We build compact positioning tables and sell them, with drives and spares, through dealers. We want our own small brushless servo motor to drive one axis and to stock as a spare.

1. Volume: 1,200 a year. Factory cost: at most 450 euros each, connectors included.
2. Torque: 0.31 N m continuous in air up to 40 °C; 1.0 N m for half a second when starting.
3. Speed: 7,500 rpm both ways, with 205 W at the shaft.
4. The unpowered shaft must turn without preferred positions, and there must be no backlash.
5. Supply: 170 V DC bus, 2.1 A rms continuous (at standstill, 25 °C air).
6. Feedback: 1,000 lines with index, plus Hall signals, from 5 V. A normally closed overheat contact joins the drive's 24 V enable loop and must be safely separated from the bus.
7. Machine side: NEMA 16 face with four M3 screws on a 33 mm square and a 20 mm pilot, 2 mm high; plain shaft 6.35 mm by 25 mm. It bolts to an aluminium plate at least 250 mm square.
8. Our cables need box-mount receptacles to MIL-DTL-26482 series I, shell 14: insert 14-12 (pins) for power and 14-18 (sockets) for feedback. Flanges are 28.6 mm square, with holes on a 23 mm square.
9. Room: 155 mm behind the mounting face and 45 mm square; with connectors, 60 mm either way. Mass: at most 0.8 kg.
10. Shaft load: 45 N sideways at mid-length and 20 N endwise. Bearings last 10,000 hours at full speed.
11. Dust and light splashes reach the housing; the shaft side is dry. A year on a dealer's shelf must not rust the shaft.
12. A dealer's workshop must be able to change and re-time the feedback electronics with hand tools, without soldering.
13. All touchable metal is earthed through the power connector. Our yellow shows from behind.

---

**What the shaft asks for**

1. *Drive directly.* A gearhead would bring backlash and use up length. The winding must therefore give 0.31 N m continuously and 1.0 N m at starting. At 7,500 rpm (785 rad/s), 205 W is 0.26 N m.

2. *Spread the bearings.* Their centres are 77 mm apart, and the front one lies 5 mm behind the mounting face. With 45 N at 12.5 mm out, the front bearing carries 45 × 94.5 / 77 = 55 N and the rear one 10 N.

**Smooth torque without teeth**

3. *Slotless stator.* A toothed stator gives more torque for its copper, but the magnets pull toward its teeth, and skewing only reduces that. I put the coils in a plain round gap. The laminations have three notches, 0.3 mm deep, to key the resin. Each ring is turned 25° from the last, so the notches spread evenly at 5° steps.

4. *Four poles.* I estimate 0.44 mWb a pole. Half of it passes through back iron 2.73 mm thick and 50.4 mm long: 0.22 mWb / 138 mm² = 1.6 T. Two poles would roughly double that and saturate the iron.

5. *Winding.* Twelve lapped coils of 28 turns, four in series a phase and in star, should give 16.4 V peak per 1,000 rpm and 5.9 Ω line to line.
   - Back EMF at 7,500 rpm is 123 V, which leaves 47 V of the bus; 205 W takes 135 V peak in all.
   - Torque is √1.5 × 16.4 / 104.7 = 0.19 N m per ampere rms cold, and about 0.172 hot. Rated torque takes 1.8 A and the peak 5.8 A.

6. *Rotor.* The shaft is stainless 303, which resists rust on the shelf but carries little flux. A steel sleeve under the magnets carries it instead. Eight NdFeB arcs, 3.5 mm thick, are bonded on. At full speed each pulls outward with about 50 N, so an aramid band backs the glue. The band is 25 mm across in a 26 mm bore, a running gap of 0.5 mm a side.

7. *Torque path.*
   - The sleeve's 0.025 mm press fit grips with over 50 N m (165 MPa × 0.12 × 565 mm² × 5 mm). At the H7/s6 fit's least, 0.008 mm, about 18 N m remain.
   - The 8 mm journal ends at the mounting face: 1 mm further, and the plain shaft would be 24 mm long instead of 25. In front of the circlip groove 0.6 mm of journal remains.
   - The 6.35 mm shaft sees 45 × 12.5 / 25.1 = 22 MPa in bending and 20 MPa in torsion, 41 MPa combined. Tripled for the sharp step, that is 123 MPa, against a fatigue strength of about 240 MPa.
   - Peak torque is 50 N at the tie screws' 20 mm radius. At 0.15 friction, 83 N of clamping a screw holds it; an M2 tightened with 0.3 N m gives about 750 N.

8. *Bearings.* A 608 at the front is fixed both ways, and a 698 at the rear slides. A wave spring squeezed 2 mm at 21 N/mm preloads them with 42 N, so a 20 N push does not lift the front bearing. With preload at its 49 N limit and a 20 N pull, the 608's equivalent load is about 150 N. A 3.3 kN catalogue rating then gives over 20,000 hours. A 688 of about 1.6 kN would give under 5,000.

**Getting the heat out**

9. *Metal from stack to flange.* At 1.8 A the copper loses 3 × 1.8² × 4.1 Ω = 40 W. At an estimated 1.93 K/W the winding reaches about 117 °C in 40 °C air, and about 10 K more at full speed. The resin bears 155 °C. Half a second at 5.8 A puts about 400 W into 46 g of copper and adds 12 K.

10. *Aluminium housings.* They total about 70 cm³, or 0.19 kg. Steel would add 0.36 kg and break the mass limit.

**Two large connectors on a 40 mm frame**

11. *Adjacent faces, same station.* Two receptacles in line would add at least 28.6 mm and make 167 mm behind the face. Side by side on the end, they are wider than the frame. On adjacent faces, each barrel stops 12.0 mm from the axis and is 10.3 mm in radius, so they pass each other.

12. *Extruded body and connector housing.* Milling the housing from solid would cut away some 50 cm³ of a 72 cm³ block. The cost aim decides for extrusion, with only the ends, bores, ports, threads and an earth rib machined.

**An encoder away from the winding**

13. *Hall latches on the encoder board.* Beside the winding they would sit near 127 °C, and the latches I choose bear 125 °C. Behind the rear bell I estimate 108 °C. The latches stand 60° apart and read a four-pole magnet on the code disc's hub.

14. *Timing by hand.* A direct current from phase U to V parks the rotor. The hub is then turned on the shaft's stub until the third Hall latch switches, and its set screw is locked through a window in the encoder base. Slots then trim the board 6° each way. At full speed the disc gives 125 kHz; the read head takes 500 kHz.

**Leads, earth and splash**

15. *Plugs for power and signals.* Phase leads end in a three-way plug, thermostat leads in a plug on the board, and signal leads in a 16-way plug. All have service loops.

16. *Two earth leads.* Gaskets insulate the connector housing from the rear bell, so each has its own lug and lead to the earth pin. The rear bell earths the body, and the body the front bell, through bare joint faces and serrated washers; cap and receptacles earth through their screws. The shaft's only way to earth is the rear bearing and its wave spring. Anodising would insulate them, so the rear bearing's seat is masked and the spring presses on bare metal.

17. *Separated overheat contact.* The thermostat has its own cap, sleeve and hole in the bell. With the polyimide tube round the winding, that makes double insulation in the stator. In the connector housing, its leads and the power leads have only their own PTFE coats; whether these separate them safely has to be worked out.

18. *Gaskets.* 0.5 mm nitrile, squeezed to 0.4 mm, lies at both ends of the connector housing and under both receptacles.

**Making**

- Body, connector housing: 6063-T6 extrusion, sawn and machined. One die each; walls follow the section.
- Bells: 6061-T6 bar. Bearing seat and spigot are turned in one holding, so both must open to the same side.
- Cap: 6061-T6 plate, milled and powder coated yellow.
- Laminations: stamped from varnish-coated strip and baked to one pack.
- Shaft: turned, then ground between centres, hence a centre hole in each end.
- Rotor sleeve, brass balance rings, encoder hub: turned.
- Encoder base: moulded in PPS-GF40, with 0.6° draft.
- Housing gaskets: die-cut; those under the receptacles are bought. Feedback board: four-layer FR4.
- Bought: bearings, spring, magnets, wire, tubes, thermostat, code disc, read head, plugs, receptacles, fasteners.

**Assembly and service**

1. Bond the stack in from the rear. Slide insulation and winding in from the front, lay in splices and thermostat, and pot both ends.
2. Build and balance the rotor, press it into the front bell's bearing, and fit the circlip through the pilot.
3. Screw this group to the body; add spring and rear bell.
4. Fit the encoder base, then hub and board together with the disc in the head's slot. Phase and lock.
5. Wire the connector housing on the bench. Hold it 30 mm back while earth lug and signal plug go on, seat it, mate the power plug, and close the cap.

For service, four cap screws release the housing. Hub and board come off together after three plugs, the bell's earth lug, two board screws and the set screw.

**Check against the brief**

- Cost: not costed; before release it has to be worked out for 1,200 a year, against 450 euros. Extrusions and the moulded base serve it.
- 0.31 N m at 40 °C, 1.0 N m peak, 205 W at 7,500 rpm: met by calculation; heat run to be done.
- 2.1 A at standstill, 25 °C: about 134 °C in the winding by estimate; to be tested.
- No preferred positions: no teeth; residual pull to be tested. Backlash: met, no gearing.
- Feedback signals: met, 1,000 lines, index and three Hall latches from 5 V. Separation of the overheat contact: open; in the connector housing it has to be worked out, and the whole is to be tested at 3 kV.
- Machine face: met, 3.2 mm holes on a 33 mm square, pilot 20 mm by 2 mm. Receptacles: met, PT02E-14-12P and PT02E-14-18S. Shaft: met, 6.35 mm by 25 mm from the mounting face.
- Length behind the face: met, 138.1 mm over the screw heads. Frame: met, 40 mm. With connectors: met, 53 mm each way.
- Mass: met by estimate, 0.70 kg.
- Shaft loads: met. Bearing life: fatigue met by calculation; grease life to be tested.
- Dust and splash: to be tested. Shelf rust: met by the stainless shaft.
- Feedback exchange with hand tools, without soldering: met. Re-timing with hand tools alone: missed; it also needs a direct-current supply and an oscilloscope for the back EMF. Before release, stub and base need factory-set places in which a spare hub and board, preset as a pair, go on in time. Poles and winding lie at any angle in each motor, so how the factory sets these places after phasing has to be worked out; the model doesn't have them yet. How well spares repeat the angle has to be tested, and the factory gains a step.
- Earthing: housings, cap and receptacles have a metal path, the shaft only its greased rear bearing and the wave spring on the masked seat; resistance to be tested, from the shaft too. Yellow: met.

Weak spots:
- In 40 °C air, a steady 2.1 A opens the thermostat; the drive should hold 1.8 A there.
- When the thermostat opens, the board may be at 118 °C, only 7 K below its parts' limit. On an estimate that is too little to rely on, so it stays open: the heat run must confirm it, or the board needs parts with a higher limit.
- The shaft has no seal, so the front must stay dry.
- M3 screws fitted from behind the flange go in from the side, and the rear bell blocks a long straight driver.

design.py (build123d, millimetres) builds the pieces and their assembly, and ends with product, the parts list, where each made piece names the folder of its shop programs. Part 1 of 2:

FILE: design.py
"""Size 16 slotless brushless servo motor: 170 V, 2.1 A, 0.31 N m, 7500 rpm, 1000-line encoder with Hall signals.

The motor lies along x with its mounting face at x = 0. Each piece is built along its own z.
"""
import math

from build123d import *


# Frame
FRAME = 40
AXIS_HEIGHT = FRAME / 2
BELL_THICK, BELL_CORNER, BELL_EDGE = 9, 1, 0.4
BODY_LENGTH = 69.5
HOUSING_LENGTH, HOUSING_CORNER = 45, 2
CAP_THICK, CAP_EDGE = 3, 0.3
GASKET_THICK, GASKET_FITTED = 0.5, 0.4
LEAD_IN = 0.3
BODY_FRONT_X = -BELL_THICK
BODY_REAR_X = BODY_FRONT_X - BODY_LENGTH
BELL_REAR_X = BODY_REAR_X - BELL_THICK
HOUSING_X = BELL_REAR_X - GASKET_FITTED
CAP_X = HOUSING_X - HOUSING_LENGTH - GASKET_FITTED

# Mounting face, NEMA 16: four holes on a 46.7 circle
BOLT_SQUARE, MOUNT_HOLE = 33, 3.2
PILOT_D, PILOT_HIGH = 20, 2  # NEMA 16 pilot
PILOT_BORE = 16  # lets the circlip and its pliers in

# Finned body
BODY_ACROSS, RIB_EDGE = 39.6, 0.3
CORNER_RECESS_R = 3.6
INNER_GROOVE_AT, INNER_GROOVE_WIDE, INNER_GROOVE_DEEP = 3.05, 2.6, 0.9
OUTER_GROOVE_AT, OUTER_GROOVE_WIDE = 7.8, 4.4
STACK_BORE, STACK_BORE_DEEP, FRONT_BORE = 36, 60, 35.5

# Bells on the body; angles are seen from outside each bell
SPIGOT_LONG, SPIGOT_BORE, SPIGOT_PLAY = 2, 33.4, 0.02
TIE_RADIUS, TIE_ANGLE, DOWEL_ANGLE = 20, 57, 33  # in the roots of the outer ribs
TIE_THREAD, TIE_LENGTH, TIE_TAPPED, TIE_DRILLED = 2, 12, 7, 9
TIE_HOLE, TIE_COUNTERBORE, TIE_GRIP = 2.4, 4.2, 6.2
TIE_WASHER_D, TIE_WASHER_BORE, TIE_WASHER_THICK = 4, 2.1, 0.35
DOWEL_D, DOWEL_LONG, DOWEL_OUT, DOWEL_HOLE = 2, 6, 2.5, 2.1
DOWEL_SEAT_DEEP, DOWEL_HOLE_DEEP = 4.5, 3.5  # blind at both ends

# Bearings, shielded, with C3 clearance and grease for 150 C: a 608 bonded in at the front, a 698 floating at the rear.
# The wave spring preloads them with 42 N, and with 36 to 49 N over the tolerances; at 49 N and 7500 rpm the 698 lasts 34,000 hours.
BEARING_BORE, JOURNAL_PRESS = 8, 0.005  # journals k5
FRONT_SEAT_PLAY, REAR_SEAT_PLAY = 0.02, 0.01  # a bonded and a sliding seat, both H7
JOURNAL_D = BEARING_BORE + JOURNAL_PRESS
FRONT_BEARING_D, FRONT_BEARING_WIDE, FRONT_RACE_D = 22, 7, 12.5
REAR_BEARING_D, REAR_BEARING_WIDE, REAR_RACE_D = 19, 6, 11.5
FRONT_BEARING_AT, REAR_BEARING_AT = 0.5, 0.5  # from each bell's inner face
BALL_D, BALL_PLAY, SHIELD_GAP = 2, 0.04, 0.3
FRONT_HUB_D = 25.4
RING_GROOVE_D, RING_GROOVE_WIDE, RING_THICK = 23, 1.1, 1  # DIN 472 22
CLIP_GROOVE_D, CLIP_GROOVE_WIDE, CLIP_THICK = 7.6, 0.9, 0.8  # DIN 471 8
WAVE_D, WAVE_BORE, WAVE_THICK, WAVE_TURNS = 18.6, 15, 0.35, 4  # 21 N/mm
WAVE_FREE, WAVE_FITTED, WAVE_PRESS = 5.5, 3.5, 0.2
FRONT_SEAT_D = FRONT_BEARING_D + FRONT_SEAT_PLAY
REAR_SEAT_D = REAR_BEARING_D + REAR_SEAT_PLAY
REAR_SEAT_DEEP = REAR_BEARING_AT + REAR_BEARING_WIDE + WAVE_FITTED
FRONT_BEARING_X = BODY_FRONT_X + FRONT_BEARING_AT
REAR_BEARING_X = BODY_REAR_X - REAR_BEARING_AT

# Stator. The laminations' thickness includes the strip's bonding varnish; stacked on a mandrel and baked, they are one pack.
LAMINATIONS, LAMINATION_THICK, LAMINATION_BORE, BOND_PLAY = 144, 0.35, 30.5, 0.04
NOTCHES, NOTCH_D, NOTCH_RADIUS, NOTCH_SCATTER = 3, 1, 15.05, 25  # keys for the resin
STACK_HALF = LAMINATIONS * LAMINATION_THICK / 2
STATOR_X = BODY_REAR_X + STACK_BORE_DEEP - STACK_HALF
INSULATION_WALL, INSULATION_CUFF = 0.15, 0.3
INSULATION_R = (LAMINATION_BORE - BOND_PLAY) / 2
LINER_BORE, LINER_WALL = 26, 0.2
POT_END, POT_STEP, POT_END_R, POT_SKIN = 34.4, 32.5, 16.55, 0.4  # from the stack's middle
THERMOSTAT_SIZE, THERMOSTAT_ANGLE, THERMOSTAT_AT = (1.8, 7, 4.8), 237, -28.2
THERMOSTAT_CAP_SIZE = (2.2, 7.6, 5.2)
THERMOSTAT_R = INSULATION_R + THERMOSTAT_CAP_SIZE[0] / 2
SPLICES = {"V": (80, -29.8), "U": (110, -28.1), "W": (140, -26.4)}  # angle and height, a coil apart
SPLICE_D, SPLICE_BORE, SPLICE_ARC, TAIL_ARC = 2, 1.3, 24, 10
SPLICE_R = INSULATION_R + (SPLICE_D - BOND_PLAY) / 2

# Winding: 12 lapped coils of 28 turns, four in series a phase, in star; 16.4 V peak per 1000 rpm and 5.9 ohms line to line.
# Every second coil of a phase is linked backward, and so is the whole middle phase U: the phases lie 120 electrical degrees apart.
COILS, COIL_SPAN, COIL_WIDTH = 12, 90, 29.4  # degrees
WIRE_D, COIL_THICK, OUTER_SIDE_R, INNER_SIDE_R = 0.4, 0.82, 14.57, 13.63  # over the enamel
COIL_STRAIGHT, COIL_FLARE_FROM, COIL_TIP, COIL_NECK, COIL_FLARE = 17, 27.5, 31.5, 0.4, 1.1
COIL_END = COIL_TIP + COIL_NECK + (OUTER_SIDE_R - INNER_SIDE_R + COIL_FLARE + COIL_THICK) / 2
WINDING_R = INSULATION_R - INSULATION_WALL
MOUTH_R = OUTER_SIDE_R + COIL_FLARE + (COIL_THICK + BOND_PLAY) / 2
LINER_R = LINER_BORE / 2 + LINER_WALL

# Rotor: the poles are north and south outward in turn. Poles and winding may lie at any angle: the encoder's hub is phased to them.
POLES, MAGNET_LONG, MAGNET_WIDE, MAGNET_THICK, MAGNET_BORE = 4, 25, 12, 3.5, 17.4
MAGNET_D = MAGNET_BORE + 2 * MAGNET_THICK
ROTOR_D, BALANCE_THICK, BALANCE_BORE = 25, 2, 10.1
ROTOR_HALF = MAGNET_LONG + BALANCE_THICK
SLEEVE_BORE, SLEEVE_PRESS = 10, 0.025  # H7 on s6

# Shaft
SHAFT_D, SHAFT_OUT, SHAFT_EDGE = 6.35, 25, 0.4
JOURNAL_END_X, COLLAR_D, WAIST_D, LAND_LONG = 0, 11.5, 9.85, 11
STUB_D, STUB_END_X, NECK_D = 6.33, -99.5, 7.9  # the neck's end is the encoder hub's shoulder
RELIEF_WIDE, RELIEF_D, STUB_RELIEF_D, CENTRE_HOLE = 0.9, 7.7, 6.1, 2

# Connector housing and what plugs its ends
CAVITY, SCREW_BOSS_R, BOSS_BLEND = 32.5, 3.2, 0.4
PLUG_ACROSS, PLUG_DIAGONAL, BELL_PLUG_HIGH, CAP_PLUG_HIGH = 32.1, 39.6, 2, 1.5  # eight-sided spigots
CAP_HEAD_D, CAP_HEAD_HIGH = 5.4, 1.8
CAP_THREAD, CAP_PITCH, CAP_TAP_DRILL, CAP_SCREW_LENGTH, CAP_HOLE = 2.85, 0.635, 2.25, 57.15, 3.4  # 4-40 UNC by 2 1/4 inch
EARTH_RIB_AT, EARTH_RIB_FROM, EARTH_RIB_TO = 13.2, 20.5, 30.5  # carries the housing's own earth screw
PORT_X, PORT_D = -118.3, 21
PORT_AT = HOUSING_X - PORT_X
PORT_THREAD, PORT_SCREW_LENGTH = 2.5, 6

# Box-mount receptacles, MIL-DTL-26482 series I, shell 14
FLANGE, FLANGE_THICK, FLANGE_CORNER, FLANGE_SQUARE, FLANGE_HOLE = 28.6, 1.6, 1.8, 23, 3.05
SHELL_D, SHELL_BORE, SHELL_HIGH = 22.2, 18.8, 12.6
KEYWAY_ANGLES, KEYWAY_WIDE, MASTER_KEYWAY_WIDE, KEYWAY_R = (105, 140, 215, 265), 1.6, 3.2, 10.25
STUD_D, STUD_R, STUD_AT, STUD_EDGE = 2, 12.4, 9.9, 0.4
INSERT_FACE, SOCKET_INSERT_D, SOCKET_FACE, PIN_TIP = 4, 16.7, 12.3, 10.4
BARREL_D, BARREL_LONG, INSERT_BACK, CUP_END = 20.6, 8.4, 7.5, 10.1  # behind the flange
SOCKET_D, SMALL_PIN_D, LARGE_PIN_D, PIN_COLLAR = 2, 1, 1.6, 0.8
SOCKETS = {"A": (6.4, 1.65), "B": (2.85, 4.95), "C": (0, 6.6), "D": (-2.85, 4.95), "E": (-5.7, 3.3), "F": (-5.7, 0),
           "G": (-5.7, -3.3), "H": (-2.85, -4.95), "J": (0, -6.6), "K": (2.85, -4.95), "L": (6.4, -1.65), "M": (2.85, -1.65),
           "N": (2.85, 1.65), "P": (0, 3.3), "R": (-2.85, 1.65), "S": (-2.85, -1.65), "T": (0, -3.3), "U": (0, 0)}  # insert 14-18
LARGE_PINS = {"U": (2.35, 0), "V": (-2.35, 0), "W": (0, 4.1), "earth": (0, -4.1)}  # insert 14-12
SMALL_PINS = [(i * x, j * y) for x, y in ((4.4, 4.4), (6, 1.55)) for i in (1, -1) for j in (1, -1)]

# Rear bell's back; angles are seen from the rear
DECK = BELL_THICK + BELL_PLUG_HIGH
DECK_X = BODY_REAR_X - DECK
STUB_HOLE, BASE_PILOT_D, BASE_PILOT_HIGH = 8.5, 25.8, 1
LEAD_RADIUS, LEAD_ANGLE, LEAD_HOLE, LEAD_SLEEVE_BORE, LEAD_SLEEVE_LONG = 16.5, 135, 4.3, 3.7, 24
SENSOR_RADIUS, SENSOR_ANGLE, SENSOR_HOLE = 16.3, 332, 2.1  # the thermostat's leads have a way of their own
SENSOR_SLEEVE_BORE, SENSOR_SLEEVE_FROM, SENSOR_SLEEVE_TO = 1.5, -3, 18
EARTH_RADIUS, EARTH_ANGLE, EARTH_THREAD, EARTH_LENGTH, EARTH_TAPPED, EARTH_DRILLED = 17.1, 315, 3, 6, 6.2, 7.4
LUG_D, LUG_THICK, LUG_REACH, LUG_TURN, LUG_BARREL_D, LUG_HIGH = 5.5, 0.8, 4.8, 202, 2.4, 7
BASE_SCREW_RADIUS, BASE_SCREW_ANGLE, BASE_THREAD, BASE_SCREW_LENGTH, BASE_TAPPED, BASE_DRILLED = 15.8, 45, 2, 16, 5, 6.5

# Encoder; heights are measured from the rear bell's back.
# Phasing: a direct current from U to V parks the rotor. The hub, free to turn on the round stub and held by the key in its set screw,
# is turned until the third Hall latch switches, and locked. The board's slots then trim 6 degrees each way against the back EMF.
BASE_HIGH, BASE_BORE, BASE_D, BASE_DRAFT, BASE_BLEND = 11, 26, 28.4, 0.6, 0.8
BASE_BOSS_D, BASE_HOLE, WINDOW_WIDE, WINDOW_SILL, WINDOW_DRAFT = 5.2, 2.6, 15.2, 2, 3
CRUSH_RIB_R, CRUSH_RIB_ANGLE, CRUSH_RIB_PRESS = 0.6, 60, 0.08  # three ribs centre the base on its pilot
CRADLES = ((0, 40), (120, 10), (256, 10))  # middle and arc of the three guides in which the board turns
CRADLE_D, CRADLE_LAND, CRADLE_HIGH, CRADLE_PLAY, CRADLE_BLEND = 30.6, 1.2, 1.8, 0.06, 0.5
KEY_WINDOW_WIDE, KEY_WINDOW_HIGH = 6.4, 5.8
HUB_AT, HUB_D, HUB_LONG, HUB_NECK_D, SET_THREAD, SET_LENGTH = 1.5, 14, 5, 8.5, 2.5, 4
HUB_LAND_D, HUB_GLUE_GAP, HUB_FLAT_DEEP = 10, 0.15, 0.3
DISC_D, DISC_THICK, TRIGGER_D, TRIGGER_THICK = 25, 0.5, 13, 3
DISC_AT = HUB_AT + HUB_LONG
HUB_X = DECK_X - HUB_AT
HEAD_NOSE_R, HEAD_BACK_R, HEAD_WIDE, HEAD_HIGH, HEAD_SLOT = 8.3, 15.4, 11, 8, 1.8
HEAD_PIN_R, HEAD_PIN_PITCH, HEAD_PINS, HEAD_PIN_HOLE = 13.9, 2, 5, 0.8
HEAD_PEG_R, HEAD_PEG_SPAN, HEAD_PEG_HOLE = 11.2, 5.6, 1.5
BOARD_D, BOARD_THICK, EAR_WIDE, TIMING_SLOT, TIMING_ARC = 28.4, 1.6, 5.4, 2.2, 12
HALL_RADIUS, HALL_ANGLES = 5.3, (140, 200, 260)  # 120 electrical degrees apart
KEY_ANGLE = HALL_ANGLES[2] - 180
SIGNAL_HEADER_AT, SIGNAL_COLUMNS, THERMOSTAT_HEADER_AT, THERMOSTAT_COLUMNS = (5.6, 2.9), 8, (5.6, -7.5), 3
HEADER_PITCH, HEADER_WIDE, HEADER_ENDS, HEADER_HIGH = 1.25, 4.9, 3.8, 5.3  # Harwin Gecko, two rows
PLUG_WALL, PLUG_FLOOR, PLUG_HIGH, PLUG_KEY, PLUG_GRIP = 0.8, 1.5, 6, 0.3, 0.04
BOARD_X = DECK_X - BASE_HIGH
BOARD_TOP_X = BOARD_X - BOARD_THICK

# Leads
POWER_LEAD_D, SIGNAL_LEAD_D, LEAD_BEND = 1.2, 0.7, 3.3  # 22 and 28 AWG PTFE; bend radius in diameters
IN_SLEEVE = {"V": (-0.45, -0.62), "U": (0.68, 0), "W": (-0.45, 0.62)}
LEAD_TURN = 62  # the angle in the stator at which the phase leads leave the insulation for their hole
POWER_PITCH, POWER_SOCKET_SIZE, POWER_FLOOR, POWER_PLUG_HIGH = 2.5, (5, 10, 9.5), 5, 9.5
POWER_SOCKET_X, POWER_SOCKET_Z, POWER_WAYS = -109.3, 12.2, "UVW"  # on the housing's far wall, from the lowest way up
PHASE_LOOP_X, PHASE_LOOP_Z, PHASE_PITCH, UNDER_CUPS_Z = -130.6, 33.5, 1.4, 26.6
SIGNAL_LOOP_X, SIGNAL_LOOP_Y, SIGNAL_LOOP_Z, SIGNAL_LOOP_WIDE, SIGNAL_PITCH = -129, 9.6, 17, 7, 1
EARTH_LOOP_X, THERMOSTAT_LOOP_X = -130.7, -113.5
PLUG_TO_SOCKET = ("-HGSFRED", "JKTMUNPB")  # the socket of each way in the signal plug's two rows, from the lowest up

ON_BASE, UNDER_TOP = (Align.CENTER, Align.CENTER, Align.MIN), (Align.CENTER, Align.CENTER, Align.MAX)


def polar(radius, angle):
    return radius * math.cos(math.radians(angle)), radius * math.sin(math.radians(angle))


def half_section(*points):
    """A turned piece's half section through points (radius, z)."""
    with BuildSketch(Plane.XZ) as section:
        with BuildLine():
            Polyline(*points, close=True)
        make_face()
    return section.sketch


def tube(outside, bore, start, end, edge=0):
    with BuildPart() as part:
        with BuildSketch(Plane.XY.offset(start)):
            Circle(outside / 2)
            Circle(bore / 2, mode=Mode.SUBTRACT)
        extrude(amount=end - start)
        if edge:
            chamfer(part.edges().filter_by(GeomType.CIRCLE), edge)
    return part.part


def sector(inner, outer, middle, arc, z=0):
    with BuildSketch(Plane.XY.offset(z)) as sketch:
        with BuildLine():
            start, end = middle - arc / 2, middle + arc / 2
            ThreePointArc(*[polar(outer, a) for a in (start, middle, end)])
            Line(polar(outer, end), polar(inner, end))
            ThreePointArc(*[polar(inner, a) for a in (end, middle, start)])
            Line(polar(inner, start), polar(outer, start))
        make_face()
    return sketch.sketch


def rims(part, diameter, z):
    """The round edges of that diameter at height z."""
    return [e for e in part.edges().filter_by(GeomType.CIRCLE) if abs(2 * e.radius - diameter) < 1e-3 and abs(e.arc_center.Z - z) < 1e-3]


def body_outline():
    with BuildSketch() as outline:
        Rectangle(BODY_ACROSS, BODY_ACROSS)
        recess = 4 * CORNER_RECESS_R
        with GridLocations(BOLT_SQUARE + recess / 2, BOLT_SQUARE + recess / 2, 2, 2):
            RectangleRounded(recess, recess, CORNER_RECESS_R, mode=Mode.SUBTRACT)
        with PolarLocations(BODY_ACROSS / 2, 4):
            with Locations((0, INNER_GROOVE_AT), (0, -INNER_GROOVE_AT)):
                SlotOverall(INNER_GROOVE_WIDE, 2 * INNER_GROOVE_DEEP, rotation=90, mode=Mode.SUBTRACT)
            with Locations((0, OUTER_GROOVE_AT), (0, -OUTER_GROOVE_AT)):
                Circle(OUTER_GROOVE_WIDE / 2, mode=Mode.SUBTRACT)
        fillet([v for v in outline.vertices() if max(abs(v.X), abs(v.Y)) > BODY_ACROSS / 2 - 1e-3], RIB_EDGE)
    return outline.sketch


def make_body():
    """Rear end on z = 0."""
    with BuildPart() as body:
        extrude(body_outline(), amount=BODY_LENGTH)
        Cylinder(FRONT_BORE / 2, BODY_LENGTH, align=ON_BASE, mode=Mode.SUBTRACT)
        Cylinder(STACK_BORE / 2, STACK_BORE_DEEP, align=ON_BASE, mode=Mode.SUBTRACT)
        chamfer(rims(body, STACK_BORE, 0) + rims(body, FRONT_BORE, BODY_LENGTH), LEAD_IN)
        for end in (Plane((0, 0, 0), (-1, 0, 0), (0, 0, -1)), Plane.XY.offset(BODY_LENGTH)):
            with Locations(end):
                with PolarLocations(TIE_RADIUS, 4, TIE_ANGLE):
                    Hole(TIE_THREAD / 2, TIE_DRILLED)
                with Locations(polar(TIE_RADIUS, DOWEL_ANGLE)):
                    Hole(DOWEL_D / 2, DOWEL_SEAT_DEEP)
    return body.part


def bell_blank(body_bore):
    """Square plate on z = 0 with its spigot below."""
    with BuildPart() as bell:
        with BuildSketch():
            RectangleRounded(FRAME, FRAME, BELL_CORNER)
        extrude(amount=BELL_THICK)
        add(tube(body_bore - SPIGOT_PLAY, SPIGOT_BORE, -SPIGOT_LONG, 0))
        chamfer(rims(bell, body_bore - SPIGOT_PLAY, -SPIGOT_LONG), LEAD_IN)
        with Locations(polar(TIE_RADIUS, DOWEL_ANGLE)):
            Cylinder(DOWEL_HOLE / 2, DOWEL_HOLE_DEEP, align=ON_BASE, mode=Mode.SUBTRACT)
    return bell.part


def make_front_bell():
    with BuildPart() as bell:
        add(bell_blank(FRONT_BORE))
        chamfer(bell.edges().group_by(Axis.Z)[-1], BELL_EDGE)
        Cylinder(FRONT_HUB_D / 2, SPIGOT_LONG, align=UNDER_TOP)
        with Locations((0, 0, BELL_THICK)):
            Cylinder(PILOT_D / 2, PILOT_HIGH, align=ON_BASE)
        Hole(PILOT_BORE / 2)
        with Locations((0, 0, FRONT_BEARING_AT + FRONT_BEARING_WIDE)):
            Cylinder(FRONT_SEAT_D / 2, 2 * BELL_THICK, align=UNDER_TOP, mode=Mode.SUBTRACT)
        with Locations((0, 0, FRONT_BEARING_AT)):
            Cylinder(RING_GROOVE_D / 2, RING_GROOVE_WIDE, align=UNDER_TOP, mode=Mode.SUBTRACT)
        top = BELL_THICK + PILOT_HIGH
        chamfer(rims(bell, PILOT_D, top) + rims(bell, PILOT_BORE, top) + rims(bell, FRONT_SEAT_D, -SPIGOT_LONG), LEAD_IN)
        with Locations((0, 0, BELL_THICK)):
            with GridLocations(BOLT_SQUARE, BOLT_SQUARE, 2, 2):
                Hole(MOUNT_HOLE / 2)
            with PolarLocations(TIE_RADIUS, 4, TIE_ANGLE):
                CounterBoreHole(TIE_HOLE / 2, TIE_COUNTERBORE / 2, BELL_THICK - TIE_GRIP)
        chamfer(rims(bell, MOUNT_HOLE, 0), LEAD_IN)
    return bell.part


def plug_outline(z=0):
    """The eight-sided spigot that locates and clocks the connector housing."""
    with BuildSketch(Plane.XY.offset(z)) as outline:
        Rectangle(PLUG_ACROSS, PLUG_ACROSS)
        Rectangle(PLUG_DIAGONAL, PLUG_DIAGONAL, rotation=45, mode=Mode.INTERSECT)
    return outline.sketch


def make_rear_bell():
    with BuildPart() as bell:
        add(bell_blank(STACK_BORE))
        extrude(plug_outline(BELL_THICK), amount=BELL_PLUG_HIGH)
        chamfer(bell.edges().group_by(Axis.Z)[-1], LEAD_IN)
        with Locations((0, 0, DECK)):
            Cylinder(BASE_PILOT_D / 2, BASE_PILOT_HIGH, align=ON_BASE)
        Hole(STUB_HOLE / 2)
        Cylinder(REAR_SEAT_D / 2, REAR_SEAT_DEEP, align=ON_BASE, mode=Mode.SUBTRACT)
        chamfer(rims(bell, REAR_SEAT_D, 0) + rims(bell, BASE_PILOT_D, DECK + BASE_PILOT_HIGH), LEAD_IN)
        with Locations((0, 0, DECK)):
            with GridLocations(BOLT_SQUARE, BOLT_SQUARE, 2, 2):
                Hole(CAP_THREAD / 2)
            with PolarLocations(TIE_RADIUS, 4, TIE_ANGLE):
                CounterBoreHole(TIE_HOLE / 2, TIE_COUNTERBORE / 2, DECK - TIE_GRIP)
            with Locations(polar(LEAD_RADIUS, LEAD_ANGLE)):
                Hole(LEAD_HOLE / 2)
            with Locations(polar(SENSOR_RADIUS, SENSOR_ANGLE)):
                Hole(SENSOR_HOLE / 2)
            with Locations(polar(EARTH_RADIUS, EARTH_ANGLE)):
                Hole(EARTH_THREAD / 2, EARTH_DRILLED)
            with PolarLocations(BASE_SCREW_RADIUS, 2, BASE_SCREW_ANGLE):
                Hole(BASE_THREAD / 2, BASE_DRILLED)
    return bell.part


def housing_section():
    with BuildSketch() as cavity:
        Rectangle(CAVITY, CAVITY)
        with GridLocations(BOLT_SQUARE, BOLT_SQUARE, 2, 2):
            Circle(SCREW_BOSS_R, mode=Mode.SUBTRACT)
        fillet([v for v in cavity.vertices() if max(abs(v.X), abs(v.Y)) > CAVITY / 2 - 1e-3], BOSS_BLEND)
    with BuildSketch() as section:
        RectangleRounded(FRAME, FRAME, HOUSING_CORNER)
        add(cavity.sketch, mode=Mode.SUBTRACT)
        with GridLocations(BOLT_SQUARE, BOLT_SQUARE, 2, 2):
            Circle(CAP_HOLE / 2, mode=Mode.SUBTRACT)
    return section.sketch


def earth_rib_section():
    with BuildSketch() as rib:
        with Locations((0, -EARTH_RIB_AT)):
            Circle(SCREW_BOSS_R)
            Rectangle(2 * SCREW_BOSS_R, CAVITY / 2 - EARTH_RIB_AT, align=(Align.CENTER, Align.MAX))
    return rib.sketch


def make_connector_housing():
    """Front end on z = 0; the power port looks along +y, the feedback port along +x."""
    with BuildPart() as housing:
        extrude(housing_section(), amount=HOUSING_LENGTH)
        extrude(Pos(0, 0, EARTH_RIB_FROM) * earth_rib_section(), amount=EARTH_RIB_TO - EARTH_RIB_FROM)
        with Locations((0, -EARTH_RIB_AT, EARTH_RIB_TO)):
            Hole(EARTH_THREAD / 2, EARTH_DRILLED)
        for x, y in ((0, 1), (1, 0)):
            with Locations(Plane((x * FRAME / 2, y * FRAME / 2, PORT_AT), (0, 0, 1), (x, y, 0))):
                Hole(PORT_D / 2, (FRAME - CAVITY) / 2)
                with GridLocations(FLANGE_SQUARE, FLANGE_SQUARE, 2, 2):
                    Hole(PORT_THREAD / 2, (FRAME - CAVITY) / 2)
        chamfer([e for e in rims(housing, PORT_D, PORT_AT) if max(e.arc_center.X, e.arc_center.Y) > FRAME / 2 - 1e-3], LEAD_IN)
    return housing.part


def make_housing_gasket():
    with BuildPart() as gasket:
        extrude(housing_section(), amount=GASKET_THICK / 2, both=True)
    return gasket.part


def make_cap():
    """Gasket face on z = 0, spigot below."""
    with BuildPart() as cap:
        with BuildSketch():
            RectangleRounded(FRAME, FRAME, HOUSING_CORNER)
        extrude(amount=CAP_THICK)
        chamfer(cap.edges().group_by(Axis.Z)[-1], CAP_EDGE)
        extrude(plug_outline(), amount=-CAP_PLUG_HIGH)
        chamfer(cap.edges().group_by(Axis.Z)[0], LEAD_IN)
        with GridLocations(BOLT_SQUARE, BOLT_SQUARE, 2, 2):
            Hole(CAP_HOLE / 2)
    return cap.part


def make_lamination():
    with BuildPart() as lamination:
        with BuildSketch():
            Circle((STACK_BORE - BOND_PLAY) / 2)
            Circle(LAMINATION_BORE / 2, mode=Mode.SUBTRACT)
            with PolarLocations(NOTCH_RADIUS, NOTCHES):
                Circle(NOTCH_D / 2, mode=Mode.SUBTRACT)
        extrude(amount=LAMINATION_THICK)
    return lamination.part


def funnel(radius, wall=0):
    """The point (radius, z) on the insulation's mouth, which follows the front end turns; with wall, on its outside."""
    return radius, COIL_TIP - (MOUTH_R + wall - radius) * (COIL_TIP - COIL_FLARE_FROM) / COIL_FLARE


def make_ground_insulation():
    """Covers the end turns too. Its cuff stops on the stack's front face; its mouth leads the winding in and seats it."""
    cuff = INSULATION_R + INSULATION_CUFF
    with BuildPart() as insulation:
        revolve(half_section((WINDING_R, -POT_STEP), (INSULATION_R, -POT_STEP), (INSULATION_R, STACK_HALF), (cuff, STACK_HALF),
                             funnel(cuff, INSULATION_WALL), (MOUTH_R + INSULATION_WALL, COIL_TIP), funnel(MOUTH_R), funnel(WINDING_R)), Axis.Z)
    return insulation.part


def make_bore_liner():
    return tube(2 * LINER_R, LINER_BORE, -COIL_FLARE_FROM, COIL_END)


def coil_side(z, outer):
    """The bundle's section at z: the outer side flares outward at the front, the inner side inward at the rear."""
    turn = COIL_SPAN / 2 * (COIL_TIP - abs(z)) / (COIL_TIP - COIL_STRAIGHT)
    flare = COIL_FLARE * max(abs(z) - COIL_FLARE_FROM, 0) / (COIL_TIP - COIL_FLARE_FROM)
    radius = OUTER_SIDE_R + flare * (z > 0) if outer else INNER_SIDE_R - flare * (z < 0)
    return sector(radius - COIL_THICK / 2, radius + COIL_THICK / 2, -turn if outer else turn, COIL_WIDTH, z)


def make_coil():
    """Two layers of 14 turns as one bundle: straight sides a pole pitch apart, slanted end turns, a fold at each tip"""
    with BuildPart() as coil:
        for outer in (True, False):
            extrude(coil_side(-COIL_STRAIGHT, outer), amount=2 * COIL_STRAIGHT)
            for end in (1, -1):
                for start, stop in ((COIL_STRAIGHT, COIL_FLARE_FROM), (COIL_FLARE_FROM, COIL_TIP)):
                    loft([coil_side(end * (start + (stop - start) * k / 4), outer) for k in range(5)])
        opening = OUTER_SIDE_R - INNER_SIDE_R + COIL_FLARE
        for end in (1, -1):
            with BuildSketch(Plane.XZ.rotated((0, 0, -COIL_WIDTH / 2))):
                with Locations(((OUTER_SIDE_R + INNER_SIDE_R + end * COIL_FLARE) / 2, end * COIL_TIP)):
                    SlotCenterToCenter(2 * COIL_NECK, opening + COIL_THICK, rotation=90)
                    SlotCenterToCenter(2 * COIL_NECK, opening - COIL_THICK, rotation=90, mode=Mode.SUBTRACT)
                    with Locations((0, -end * opening)):
                        Rectangle(2 * opening, 2 * opening, mode=Mode.SUBTRACT)
            revolve(axis=Axis.Z, revolution_arc=COIL_WIDTH)
    return coil.part


def make_front_potting():
    """Resin from the end turns to the body; what soaks in between the wires is left out"""
    cuff, wall = INSULATION_R + INSULATION_CUFF, FRONT_BORE / 2
    with BuildPart() as potting:
        revolve(half_section((cuff, STACK_HALF), (wall, STACK_HALF), (wall, POT_STEP), (POT_END_R, POT_STEP), (POT_END_R, POT_END),
                             (LINER_BORE / 2, POT_END), (LINER_BORE / 2, COIL_END), (MOUTH_R, COIL_END), (MOUTH_R, COIL_TIP),
                             (MOUTH_R + INSULATION_WALL, COIL_TIP), funnel(cuff, INSULATION_WALL)), Axis.Z)
    return potting.part


def make_thermostat():
    with BuildPart() as thermostat:
        Box(*THERMOSTAT_SIZE)
    return thermostat.part


def make_thermostat_cap():
    """Shrunk on the thermostat, and open toward -y for its leads."""
    with BuildPart() as cap:
        Box(*THERMOSTAT_CAP_SIZE)
        with Locations((0, THERMOSTAT_SIZE[1] / 2)):
            Box(THERMOSTAT_SIZE[0], THERMOSTAT_CAP_SIZE[1], THERMOSTAT_SIZE[2], align=(Align.CENTER, Align.MAX, Align.CENTER), mode=Mode.SUBTRACT)
    return cap.part


def make_splice_sleeve(bore=SPLICE_BORE):
    """Over one phase's solder joint, as it lies round the ground insulation."""
    with BuildPart() as sleeve:
        with BuildSketch(Plane.XZ.rotated((0, 0, -SPLICE_ARC / 2))):
            with Locations((SPLICE_R, 0)):
                Circle(SPLICE_D / 2)
                if bore:
                    Circle(bore / 2, mode=Mode.SUBTRACT)
        revolve(axis=Axis.Z, revolution_arc=SPLICE_ARC)
    return sleeve.part


def wire_way(outer, start, end, low, high):
    """Room in the rear potting, between two angles and two heights."""
    with BuildPart() as way:
        extrude(sector(OUTER_SIDE_R, outer, (start + end) / 2, end - start, low), amount=high - low)
    return way.part


def make_rear_potting():
    """Also holds the coil links, the thermostat and the splices; the resin close round their wires is left out"""
    wall, flared, floor = STACK_BORE / 2, LINER_R - COIL_FLARE, POT_END - POT_SKIN
    phase_hole, sensor_hole, room = 180 - LEAD_ANGLE, 540 - SENSOR_ANGLE, 0.6 * POWER_LEAD_D
    with BuildPart() as potting:
        revolve(half_section((INSULATION_R, -STACK_HALF), (wall, -STACK_HALF), (wall, -POT_STEP), (POT_END_R, -POT_STEP), (POT_END_R, -POT_END),
                             (flared - POT_SKIN, -POT_END), (flared - POT_SKIN, -COIL_TIP), (LINER_BORE / 2, -COIL_FLARE_FROM),
                             (LINER_R, -COIL_FLARE_FROM), (flared, -COIL_TIP), (flared, -floor), (WINDING_R, -floor),
                             (WINDING_R, -POT_STEP), (INSULATION_R, -POT_STEP)), Axis.Z)
        add(wire_way(wall - POT_SKIN / 2, phase_hole - TAIL_ARC / 2, phase_hole + 2 * TAIL_ARC, -POT_END, -STACK_HALF - POT_SKIN), mode=Mode.SUBTRACT)
        for angle, z in SPLICES.values():
            add(Pos(0, 0, z) * Rot(0, 0, angle) * make_splice_sleeve(bore=0), mode=Mode.SUBTRACT)
            tail = angle + SPLICE_ARC / 2 + TAIL_ARC
            add(wire_way(SPLICE_R + room, phase_hole, tail, z - room, z + room), mode=Mode.SUBTRACT)
            add(wire_way(INSULATION_R + 2 * WIRE_D, tail - TAIL_ARC / 2, tail + TAIL_ARC / 4, -floor, z), mode=Mode.SUBTRACT)
        with PolarLocations(THERMOSTAT_R, 1, THERMOSTAT_ANGLE):
            with Locations((0, 0, THERMOSTAT_AT)):
                Box(*THERMOSTAT_CAP_SIZE, mode=Mode.SUBTRACT)
        sleeve_end = BODY_REAR_X - SENSOR_SLEEVE_FROM - STATOR_X
        with Locations((*polar(SENSOR_RADIUS, sensor_hole), sleeve_end)):
            Cylinder(SENSOR_HOLE / 2 - BOND_PLAY, POT_END + sleeve_end, align=UNDER_TOP, mode=Mode.SUBTRACT)
        add(wire_way(SENSOR_RADIUS + room, sensor_hole - TAIL_ARC / 2, THERMOSTAT_ANGLE - TAIL_ARC, sleeve_end, THERMOSTAT_AT + 2 * room), mode=Mode.SUBTRACT)
    return potting.part


def shaft_steps():
    """(diameter, from, to) along the shaft, rear end first."""
    seat, rotor_rear, rotor_front = SLEEVE_BORE + SLEEVE_PRESS, STATOR_X - ROTOR_HALF, STATOR_X + ROTOR_HALF
    journal = REAR_BEARING_X - REAR_BEARING_WIDE - LEAD_IN
    return [(STUB_D, STUB_END_X, HUB_X), (NECK_D, HUB_X, journal), (JOURNAL_D, journal, REAR_BEARING_X), (WAIST_D, REAR_BEARING_X, rotor_rear),
            (seat, rotor_rear, rotor_rear + LAND_LONG), (WAIST_D, rotor_rear + LAND_LONG, rotor_front - LAND_LONG),
            (seat, rotor_front - LAND_LONG, rotor_front), (COLLAR_D, rotor_front, FRONT_BEARING_X),
            (JOURNAL_D, FRONT_BEARING_X, JOURNAL_END_X), (SHAFT_D, JOURNAL_END_X, SHAFT_OUT)]


def make_shaft():
    """z = 0 lies in the mounting face."""
    with BuildPart() as shaft:
        for diameter, start, end in shaft_steps():
            with Locations((0, 0, start)):
                Cylinder(diameter / 2, end - start, align=ON_BASE)
        chamfer(rims(shaft, SHAFT_D, SHAFT_OUT) + rims(shaft, STUB_D, STUB_END_X), SHAFT_EDGE)
        chamfer(rims(shaft, JOURNAL_D, JOURNAL_END_X), LEAD_IN)
        chamfer(rims(shaft, NECK_D, HUB_X), LEAD_IN / 3)
        clip = FRONT_BEARING_X + FRONT_BEARING_WIDE
        add(tube(COLLAR_D, CLIP_GROOVE_D, clip, clip + CLIP_GROOVE_WIDE), mode=Mode.SUBTRACT)
        for root, start in ((RELIEF_D, FRONT_BEARING_X), (RELIEF_D, REAR_BEARING_X - RELIEF_WIDE), (STUB_RELIEF_D, HUB_X - RELIEF_WIDE)):
            add(tube(COLLAR_D, root, start, start + RELIEF_WIDE), mode=Mode.SUBTRACT)
        for end in (Plane.XY.offset(SHAFT_OUT), Plane((0, 0, STUB_END_X), z_dir=(0, 0, -1))):
            with Locations(end):
                Cone(0, CENTRE_HOLE / 2, CENTRE_HOLE / 2 / math.tan(math.radians(30)), align=UNDER_TOP, mode=Mode.SUBTRACT)
    return shaft.part


def make_rotor_sleeve():
    return tube(MAGNET_BORE - BOND_PLAY, SLEEVE_BORE, -MAGNET_LONG, MAGNET_LONG, LEAD_IN)


def make_balance_ring():
    with BuildPart() as ring:
        add(tube(MAGNET_D, BALANCE_BORE, 0, BALANCE_THICK))
        chamfer(ring.edges().group_by(Axis.Z)[-1], LEAD_IN)
    return ring.part


def make_magnet():
    with BuildPart() as magnet:
        with BuildSketch():
            Circle(MAGNET_D / 2)
            Circle(MAGNET_BORE / 2, mode=Mode.SUBTRACT)
            Rectangle(MAGNET_D, MAGNET_WIDE, align=(Align.MIN, Align.CENTER), mode=Mode.INTERSECT)
        extrude(amount=MAGNET_LONG)
    return magnet.part


def make_rotor_band():
    return tube(ROTOR_D, MAGNET_D + BOND_PLAY, -ROTOR_HALF, ROTOR_HALF)


def inner_ring(race, wide):
    with BuildPart() as ring:
        add(tube(race, BEARING_BORE, 0, wide))
        chamfer(rims(ring, BEARING_BORE, 0) + rims(ring, BEARING_BORE, wide), LEAD_IN)
        with Locations((0, 0, wide / 2)):
            Torus(race / 2 + BALL_D / 4, BALL_D / 2 + BALL_PLAY, mode=Mode.SUBTRACT)
    return ring.part


def outer_ring(outside, race, wide):
    """With its shields, and its balls as one ring that runs in the inner ring's groove"""
    with BuildPart() as ring:
        add(tube(outside, race + 2 * SHIELD_GAP, 0, wide))
        chamfer(rims(ring, outside, 0) + rims(ring, outside, wide), LEAD_IN)
        with Locations((0, 0, wide / 2)):
            Torus(race / 2 + BALL_D / 4, BALL_D / 2)
    return ring.part


def make_front_bearing_inner_ring():
    return inner_ring(FRONT_RACE_D, FRONT_BEARING_WIDE)


def make_front_bearing_outer_ring():
    return outer_ring(FRONT_BEARING_D, FRONT_RACE_D, FRONT_BEARING_WIDE)


def make_rear_bearing_inner_ring():
    return inner_ring(REAR_RACE_D, REAR_BEARING_WIDE)


def make_rear_bearing_outer_ring():
    return outer_ring(REAR_BEARING_D, REAR_RACE_D, REAR_BEARING_WIDE)


def make_retaining_ring():
    """DIN 472 22 x 1, as it sits in its groove."""
    with BuildPart() as ring:
        with BuildSketch():
            Circle(RING_GROOVE_D / 2)
            with Locations((0.6, 0)):
                Circle(9.6, mode=Mode.SUBTRACT)
            with Locations(polar(8.9, 22), polar(8.9, -22)):
                Circle(1.9)
                Circle(1, mode=Mode.SUBTRACT)
            Rectangle(RING_GROOVE_D, 3.6, align=(Align.MIN, Align.CENTER), mode=Mode.SUBTRACT)
        extrude(amount=-RING_THICK)
    return ring.part


def make_circlip():
    """DIN 471 8 x 0.8, as it sits in its groove."""
    with BuildPart() as clip:
        with BuildSketch():
            with Locations((-0.3, 0)):
                Circle(5)
            with Locations(polar(5.6, 19), polar(5.6, -19)):
                Circle(1.3)
                Circle(0.6, mode=Mode.SUBTRACT)
            Circle(CLIP_GROOVE_D / 2, mode=Mode.SUBTRACT)
            Rectangle(BEARING_BORE, 1.2, align=(Align.MIN, Align.CENTER), mode=Mode.SUBTRACT)
        extrude(amount=CLIP_THICK)
    return clip.part


def make_wave_spring():
    """Crest to crest from z = 0, pressing a little into bearing and bell; its turns are drawn as closed rings of three waves"""
    merge = WAVE_THICK / 5
    turn = (WAVE_FITTED + 2 * WAVE_PRESS - merge) / WAVE_TURNS
    rise = (turn + merge - WAVE_THICK) / 2
    with BuildPart() as spring:
        with BuildLine(mode=Mode.PRIVATE) as waves:
            for diameter in (WAVE_BORE, WAVE_D):
                Spline(*[(*polar(diameter / 2, a), rise * (1 + math.sin(math.radians(3 * a)))) for a in range(0, 360, 10)], periodic=True)
        ring = Solid.extrude(Face.make_surface_from_curves(*waves.edges()), (0, 0, WAVE_THICK))
        for k in range(WAVE_TURNS):
            add(Pos(0, 0, k * turn - WAVE_PRESS) * Rot(0, 0, 60 * k) * ring)
    return spring.part


def make_encoder_hub():
    """The disc lies on a narrow land, with a gap for soft glue round it. A flat clocks the trigger magnet to the set screw."""
    neck, top = HUB_NECK_D - BOND_PLAY, HUB_LONG + DISC_THICK + TRIGGER_THICK
    with BuildPart() as hub:
        Cylinder(HUB_D / 2, HUB_LONG - HUB_GLUE_GAP, align=ON_BASE)
        Cylinder(HUB_LAND_D / 2, HUB_LONG, align=ON_BASE)
        Cylinder(neck / 2, top, align=ON_BASE)
        Hole(SHAFT_D / 2)
        chamfer(rims(hub, SHAFT_D, 0) + rims(hub, HUB_D, 0) + rims(hub, neck, top), LEAD_IN)
        with Locations((-neck / 2, 0, top)):
            Box(2 * HUB_FLAT_DEEP, neck, TRIGGER_THICK, align=UNDER_TOP, mode=Mode.SUBTRACT)
        with Locations(Plane((0, 0, HUB_LONG / 2), z_dir=(-1, 0, 0))):
            Cylinder(SET_THREAD / 2, HUB_D, align=ON_BASE, mode=Mode.SUBTRACT)
    return hub.part


def make_code_disc():
    return tube(DISC_D, HUB_NECK_D, 0, DISC_THICK)


def make_trigger_magnet():
    """Two of its poles meet at the middle of the flat."""
    with BuildPart() as magnet:
        with BuildSketch():
            Circle(TRIGGER_D / 2)
            Circle(HUB_NECK_D / 2, mode=Mode.SUBTRACT)
            with Locations((-HUB_NECK_D / 2, 0)):
                Rectangle(2 * HUB_FLAT_DEEP, HUB_NECK_D / 2)
        extrude(amount=TRIGGER_THICK)
    return magnet.part


def drafted(diameter, high):
    """A round moulded face that narrows upward from z = 0."""
    with BuildPart() as cone:
        with BuildSketch():
            Circle(diameter / 2)
        extrude(amount=high, taper=BASE_DRAFT)
    return cone.part


def base_bore():
    with BuildPart() as bore:
        with BuildSketch():
            Circle(BASE_BORE / 2)
            with PolarLocations((BASE_PILOT_D - CRUSH_RIB_PRESS) / 2 + CRUSH_RIB_R, 3, CRUSH_RIB_ANGLE):
                Circle(CRUSH_RIB_R, mode=Mode.SUBTRACT)
        extrude(amount=BASE_HIGH, taper=BASE_DRAFT)
    return bore.part


def key_window():
    """The way of the set screw's key through the base's foot."""
    with BuildPart() as window:
        with BuildSketch(Plane.YZ.rotated((0, 0, KEY_ANGLE))) as arch:
            Trapezoid(KEY_WINDOW_WIDE, KEY_WINDOW_HIGH, 90 - WINDOW_DRAFT, align=(Align.CENTER, Align.MIN))
            fillet(arch.vertices().group_by(Axis.Y)[-1], BASE_BLEND)
        extrude(amount=BASE_D)
    return window.part


def make_encoder_base():
    """A ring round the code disc, with two screw bosses, windows for the read head and the key, and three cradles round the board."""
    with BuildPart() as base:
        with BuildSketch() as foot:
            Circle(BASE_D / 2)
            with PolarLocations(BASE_SCREW_RADIUS, 2, BASE_SCREW_ANGLE):
                Circle(BASE_BOSS_D / 2)
            fillet([v for v in foot.vertices() if abs(math.hypot(v.X, v.Y) - BASE_D / 2) < 1e-3 and abs(v.Y) > 1], BASE_BLEND)
        extrude(amount=BASE_HIGH, taper=BASE_DRAFT)
        for middle, arc in CRADLES:
            extrude(sector(BASE_BORE / 2 - 1, CRADLE_D / 2, middle, arc), amount=BASE_HIGH + CRADLE_HIGH, taper=BASE_DRAFT)
        roots = [polar(BASE_D / 2, middle + side * arc / 2) for middle, arc in CRADLES for side in (1, -1)]
        fillet([base.edges().sort_by_distance((x, y, BASE_HIGH / 2))[0] for x, y in roots], CRADLE_BLEND)
        guide, top = (BOARD_D + CRADLE_PLAY) / 2, BASE_HIGH + CRADLE_HIGH
        revolve(half_section((0, BASE_HIGH), (guide, BASE_HIGH), (guide + CRADLE_LAND * math.tan(math.radians(BASE_DRAFT)), BASE_HIGH + CRADLE_LAND),
                             (guide + LEAD_IN, top), (0, top)), Axis.Z, mode=Mode.SUBTRACT)
        with PolarLocations(BASE_SCREW_RADIUS, 2, BASE_SCREW_ANGLE):
            add(drafted(BASE_HOLE, BASE_HIGH), mode=Mode.SUBTRACT)
        add(base_bore(), mode=Mode.SUBTRACT)
        add(key_window(), mode=Mode.SUBTRACT)
        with BuildSketch(Plane.YZ) as window:
            with Locations((0, BASE_HIGH)):
                Trapezoid(WINDOW_WIDE, BASE_HIGH - WINDOW_SILL, 90 - WINDOW_DRAFT, rotation=180, align=(Align.CENTER, Align.MIN))
            fillet(window.vertices().group_by(Axis.Y)[0], BASE_BLEND)
        extrude(amount=-BASE_D, mode=Mode.SUBTRACT)
    return base.part

def board_outline():
    with BuildSketch() as outline:
        Circle(BOARD_D / 2)
        Rectangle(HEAD_BACK_R, HEAD_WIDE, align=(Align.MAX, Align.CENTER))
        for angle in (BASE_SCREW_ANGLE, BASE_SCREW_ANGLE + 180):
            with BuildLine(mode=Mode.PRIVATE):
                slot = CenterArc((0, 0), BASE_SCREW_RADIUS, angle - TIMING_ARC / 2, TIMING_ARC)
            SlotArc(slot, EAR_WIDE)
            SlotArc(slot, TIMING_SLOT, mode=Mode.SUBTRACT)
        fillet([v for v in outline.vertices() if abs(math.hypot(v.X, v.Y) - BOARD_D / 2) < 1e-3 and abs(v.Y) > 1], 1)
    return outline.sketch


def make_feedback_board():
    """Hall latches, line driver and headers on top; the read head hangs below."""
    with BuildPart() as board:
        extrude(board_outline(), amount=BOARD_THICK)
        with Locations((-HEAD_PIN_R, 0)):
            with GridLocations(0, HEAD_PIN_PITCH, 1, HEAD_PINS):
                Hole(HEAD_PIN_HOLE / 2)
        with Locations((-HEAD_PEG_R, 0)):
            with GridLocations(0, HEAD_PEG_SPAN, 1, 2):
                Hole(HEAD_PEG_HOLE / 2)
    return board.part


def make_read_head():
    """Light source below the slot, mask and sensors above it; in the board's coordinates."""
    with BuildPart() as head:
        with BuildSketch():
            with BuildLine():
                Polyline((-HEAD_BACK_R, 0), (-HEAD_BACK_R, HEAD_WIDE / 2), (-HEAD_PEG_R, HEAD_WIDE / 2), (-HEAD_NOSE_R, HEAD_WIDE / 4), (-HEAD_NOSE_R, 0))
                mirror(about=Plane.XZ)
            make_face()
        extrude(amount=HEAD_HIGH, dir=(0, 0, -1))
        fillet(head.edges().filter_by(Axis.Z).group_by(Axis.X)[0], 1.5)
        with Locations((0, 0, DISC_AT + DISC_THICK / 2 - BASE_HIGH)):
            Box(BASE_BORE, BASE_BORE, HEAD_SLOT, mode=Mode.SUBTRACT)
        with Locations((-HEAD_PIN_R, 0)):
            with GridLocations(0, HEAD_PIN_PITCH, 1, HEAD_PINS):
                Box(0.5, 0.5, BOARD_THICK + 1, align=ON_BASE)
        with Locations((-HEAD_PEG_R, 0)):
            with GridLocations(0, HEAD_PEG_SPAN, 1, 2):
                Cylinder(HEAD_PEG_HOLE / 2 - 0.05, BOARD_THICK / 2, align=ON_BASE)
    return head.part


def keyed_plug(socket_size, high, grip=PLUG_GRIP):
    """A rib on one side keys it in its socket, which grips its ends; contacts and latches are left off"""
    wide, long = socket_size[0] - 2 * PLUG_WALL, socket_size[1] - 2 * PLUG_WALL
    with BuildPart() as plug:
        Box(wide, long + grip, high, align=ON_BASE)
        with Locations((-wide / 2, 0)):
            Box(2 * PLUG_KEY, HEADER_PITCH, high, align=ON_BASE)
    return plug.part


def keyed_socket(size, floor=PLUG_FLOOR):
    with BuildPart() as socket:
        Box(*size, align=ON_BASE)
        with Locations((0, 0, floor)):
            add(keyed_plug(size, size[2], grip=0), mode=Mode.SUBTRACT)
        chamfer(socket.faces().sort_by(Axis.Z)[-1].inner_wires()[0].edges(), PLUG_KEY / 2)
    return socket.part


def header_size(columns):
    return HEADER_WIDE, (columns - 1) * HEADER_PITCH + HEADER_ENDS, HEADER_HIGH


def make_signal_header():
    return keyed_socket(header_size(SIGNAL_COLUMNS))


def make_signal_plug():
    return keyed_plug(header_size(SIGNAL_COLUMNS), PLUG_HIGH)


def make_thermostat_header():
    return keyed_socket(header_size(THERMOSTAT_COLUMNS))


def make_thermostat_plug():
    return keyed_plug(header_size(THERMOSTAT_COLUMNS), PLUG_HIGH)


def make_power_socket():
    return keyed_socket(POWER_SOCKET_SIZE, POWER_FLOOR)


def make_power_plug():
    return keyed_plug(POWER_SOCKET_SIZE, POWER_PLUG_HIGH)


def make_lead_sleeve():
    return tube(LEAD_HOLE - 2 * BOND_PLAY, LEAD_SLEEVE_BORE, 0, LEAD_SLEEVE_LONG)


def make_sensor_sleeve():
    return tube(SENSOR_HOLE - 2 * BOND_PLAY, SENSOR_SLEEVE_BORE, SENSOR_SLEEVE_FROM, SENSOR_SLEEVE_TO)


def make_tie_washer():
    """As pressed flat; the teeth on its faces are left off"""
    return tube(TIE_WASHER_D, TIE_WASHER_BORE, 0, TIE_WASHER_THICK)


def make_earth_lug():
    """Ring terminal with its barrel bent up square; the locking teeth in its eye are left off"""
    with BuildPart() as lug:
        with BuildSketch():
            Circle(LUG_D / 2)
            with Locations((LUG_REACH / 2, 0)):
                SlotCenterToCenter(LUG_REACH, LUG_BARREL_D)
            Circle(3.2 / 2, mode=Mode.SUBTRACT)
        extrude(amount=LUG_THICK)
        with Locations((LUG_REACH, 0)):
            add(tube(LUG_BARREL_D, POWER_LEAD_D + 0.2, LUG_THICK, LUG_HIGH))
    return lug.part


def flange_outline(size, opening):
    with BuildSketch() as outline:
        Rectangle(size, size)
        chamfer(outline.vertices(), FLANGE_CORNER)
        fillet(outline.vertices(), 1.5)
        Circle(opening / 2, mode=Mode.SUBTRACT)
        with GridLocations(FLANGE_SQUARE, FLANGE_SQUARE, 2, 2):
            Circle(FLANGE_HOLE / 2, mode=Mode.SUBTRACT)
    return outline.sketch


def make_receptacle_gasket():
    with BuildPart() as gasket:
        extrude(flange_outline(FLANGE + 0.4, PORT_D), amount=GASKET_THICK / 2, both=True)
    return gasket.part


def receptacle_shell():
    """Underside of the flange on z = 0, master keyway toward +x."""
    with BuildPart() as shell:
        extrude(flange_outline(FLANGE, SHELL_BORE), amount=FLANGE_THICK)
        add(tube(SHELL_D, SHELL_BORE, FLANGE_THICK, SHELL_HIGH))
        add(tube(BARREL_D, SHELL_BORE, -BARREL_LONG, 0))
        fillet(rims(shell, SHELL_D, FLANGE_THICK), 0.6)
        chamfer(rims(shell, SHELL_D, SHELL_HIGH) + rims(shell, SHELL_BORE, SHELL_HIGH), LEAD_IN)
        with BuildSketch(Plane.XY.offset(INSERT_FACE)):
            for angle in (0, *KEYWAY_ANGLES):
                Rectangle(KEYWAY_R, KEYWAY_WIDE if angle else MASTER_KEYWAY_WIDE, rotation=angle, align=(Align.MIN, Align.CENTER))
        extrude(amount=SHELL_HIGH, mode=Mode.SUBTRACT)
        with PolarLocations(KEYWAY_R, 3, 60):
            with Locations(Plane.YZ.shift_origin((0, 0, STUD_AT))):
                Cylinder(STUD_D / 2, STUD_R - KEYWAY_R, align=ON_BASE)
        fillet([e for e in rims(shell, STUD_D, STUD_AT) if math.hypot(e.arc_center.X, e.arc_center.Y) > STUD_R - 1e-3], STUD_EDGE)
    return shell.part


def make_power_receptacle():
    return receptacle_shell()


def make_feedback_receptacle():
    return receptacle_shell()


def make_socket_insert():
    with BuildPart() as insert:
        revolve(half_section((0, -INSERT_BACK), (SHELL_BORE / 2, -INSERT_BACK), (SHELL_BORE / 2, INSERT_FACE), (SOCKET_INSERT_D / 2, INSERT_FACE),
                             (SOCKET_INSERT_D / 2, SOCKET_FACE), (0, SOCKET_FACE)), Axis.Z)
        with Locations(*SOCKETS.values()):
            Hole(SOCKET_D / 2)
    return insert.part


def make_pin_insert():
    with BuildPart() as insert:
        with Locations((0, 0, INSERT_FACE)):
            Cylinder(SHELL_BORE / 2, INSERT_BACK + INSERT_FACE, align=UNDER_TOP)
        for places, pin in ((LARGE_PINS.values(), LARGE_PIN_D), (SMALL_PINS, SMALL_PIN_D)):
            with Locations(*[(x, y, INSERT_FACE) for x, y in places]):
                Cylinder((pin + PIN_COLLAR) / 2, CUP_END + INSERT_FACE, align=UNDER_TOP, mode=Mode.SUBTRACT)
                Cone(pin / 2 + PIN_COLLAR, pin / 2 + PIN_COLLAR / 4, PIN_COLLAR, align=ON_BASE)
                Hole(pin / 2)
    return insert.part


def make_socket_contact():
    with BuildPart() as contact:
        with Locations((0, 0, SOCKET_FACE)):
            Cylinder(SOCKET_D / 2, CUP_END + SOCKET_FACE, align=UNDER_TOP)
            CounterSinkHole(SMALL_PIN_D / 2 + 0.05, SOCKET_D / 2 - 0.2, SOCKET_FACE - INSERT_FACE)
        with Locations((0, 0, -CUP_END)):
            Hole(SMALL_PIN_D / 2 + 0.05, CUP_END - INSERT_BACK)
    return contact.part


def pin_contact(diameter):
    with BuildPart() as contact:
        with Locations((0, 0, INSERT_FACE)):
            Cylinder((diameter + PIN_COLLAR) / 2, CUP_END + INSERT_FACE, align=UNDER_TOP)
            Cylinder(diameter / 2, PIN_TIP - INSERT_FACE, align=ON_BASE)
        fillet(rims(contact, diameter, PIN_TIP), 0.4 * diameter)
        with Locations((0, 0, -CUP_END)):
            Hole(diameter / 2 + 0.05, CUP_END - INSERT_BACK)
    return contact.part


def make_power_pin():
    return pin_contact(LARGE_PIN_D)


def make_spare_pin():
    return pin_contact(SMALL_PIN_D)


def hex_socket(key, top, deep):
    with BuildPart() as socket:
        with BuildSketch(Plane.XY.offset(top)):
            RegularPolygon(key / 2, 6, major_radius=False)
        extrude(amount=-deep)
    return socket.part


def make_socket_screw(thread, length):
    """ISO 4762."""
    head, key = {2: (3.8, 1.5), 2.5: (4.5, 2), 3: (5.5, 2.5)}[thread]
    with BuildPart() as screw:
        Cylinder(head / 2, thread, align=ON_BASE)
        fillet(rims(screw, head, thread), thread / 8)
        Cylinder(thread / 2, length, align=UNDER_TOP)
        chamfer(rims(screw, thread, -length), 0.12 * thread)
        add(hex_socket(key, thread, 0.55 * thread), mode=Mode.SUBTRACT)
        with Locations((0, 0, thread)):
            Cone(0, 0.62 * key, 0.4 * key, align=UNDER_TOP, mode=Mode.SUBTRACT)
    return screw.part


def make_cap_screw():
    """ASME B18.6.3 pan head with a cross recess."""
    with BuildPart() as screw:
        Cylinder(CAP_HEAD_D / 2, CAP_HEAD_HIGH, align=ON_BASE)
        fillet(rims(screw, CAP_HEAD_D, CAP_HEAD_HIGH), 1.2)
        Cylinder(CAP_THREAD / 2, CAP_SCREW_LENGTH, align=UNDER_TOP)
        chamfer(rims(screw, CAP_THREAD, -CAP_SCREW_LENGTH), LEAD_IN)
        with Locations((0, 0, CAP_HEAD_HIGH)):
            for angle in (0, 90):
                Box(2.8, 0.6, 1.3, rotation=(0, 0, angle), align=UNDER_TOP, mode=Mode.SUBTRACT)
    return screw.part


def make_set_screw():
    """ISO 4026."""
    with BuildPart() as screw:
        Cylinder(SET_THREAD / 2, SET_LENGTH, align=UNDER_TOP)
        chamfer(rims(screw, SET_THREAD, -SET_LENGTH), 0.12 * SET_THREAD)
        add(hex_socket(1.3, 0, 1.5), mode=Mode.SUBTRACT)
    return screw.part


def make_dowel():
    """ISO 2338."""
    with BuildPart() as dowel:
        Cylinder(DOWEL_D / 2, DOWEL_LONG, align=ON_BASE)
        chamfer(dowel.edges().filter_by(GeomType.CIRCLE), DOWEL_D / 10)
    return dowel.part


def forward(x):
    """On the motor's axis at x, with z toward the shaft end and y up."""
    return Location(Plane((x, 0, AXIS_HEIGHT), (0, 1, 0), (1, 0, 0)))


def rearward(x):
    """On the motor's axis at x, with z toward the cap and y up."""
    return Location(Plane((x, 0, AXIS_HEIGHT), (0, -1, 0), (-1, 0, 0)))


def point(place, *at):
    return (place * Pos(*at)).position
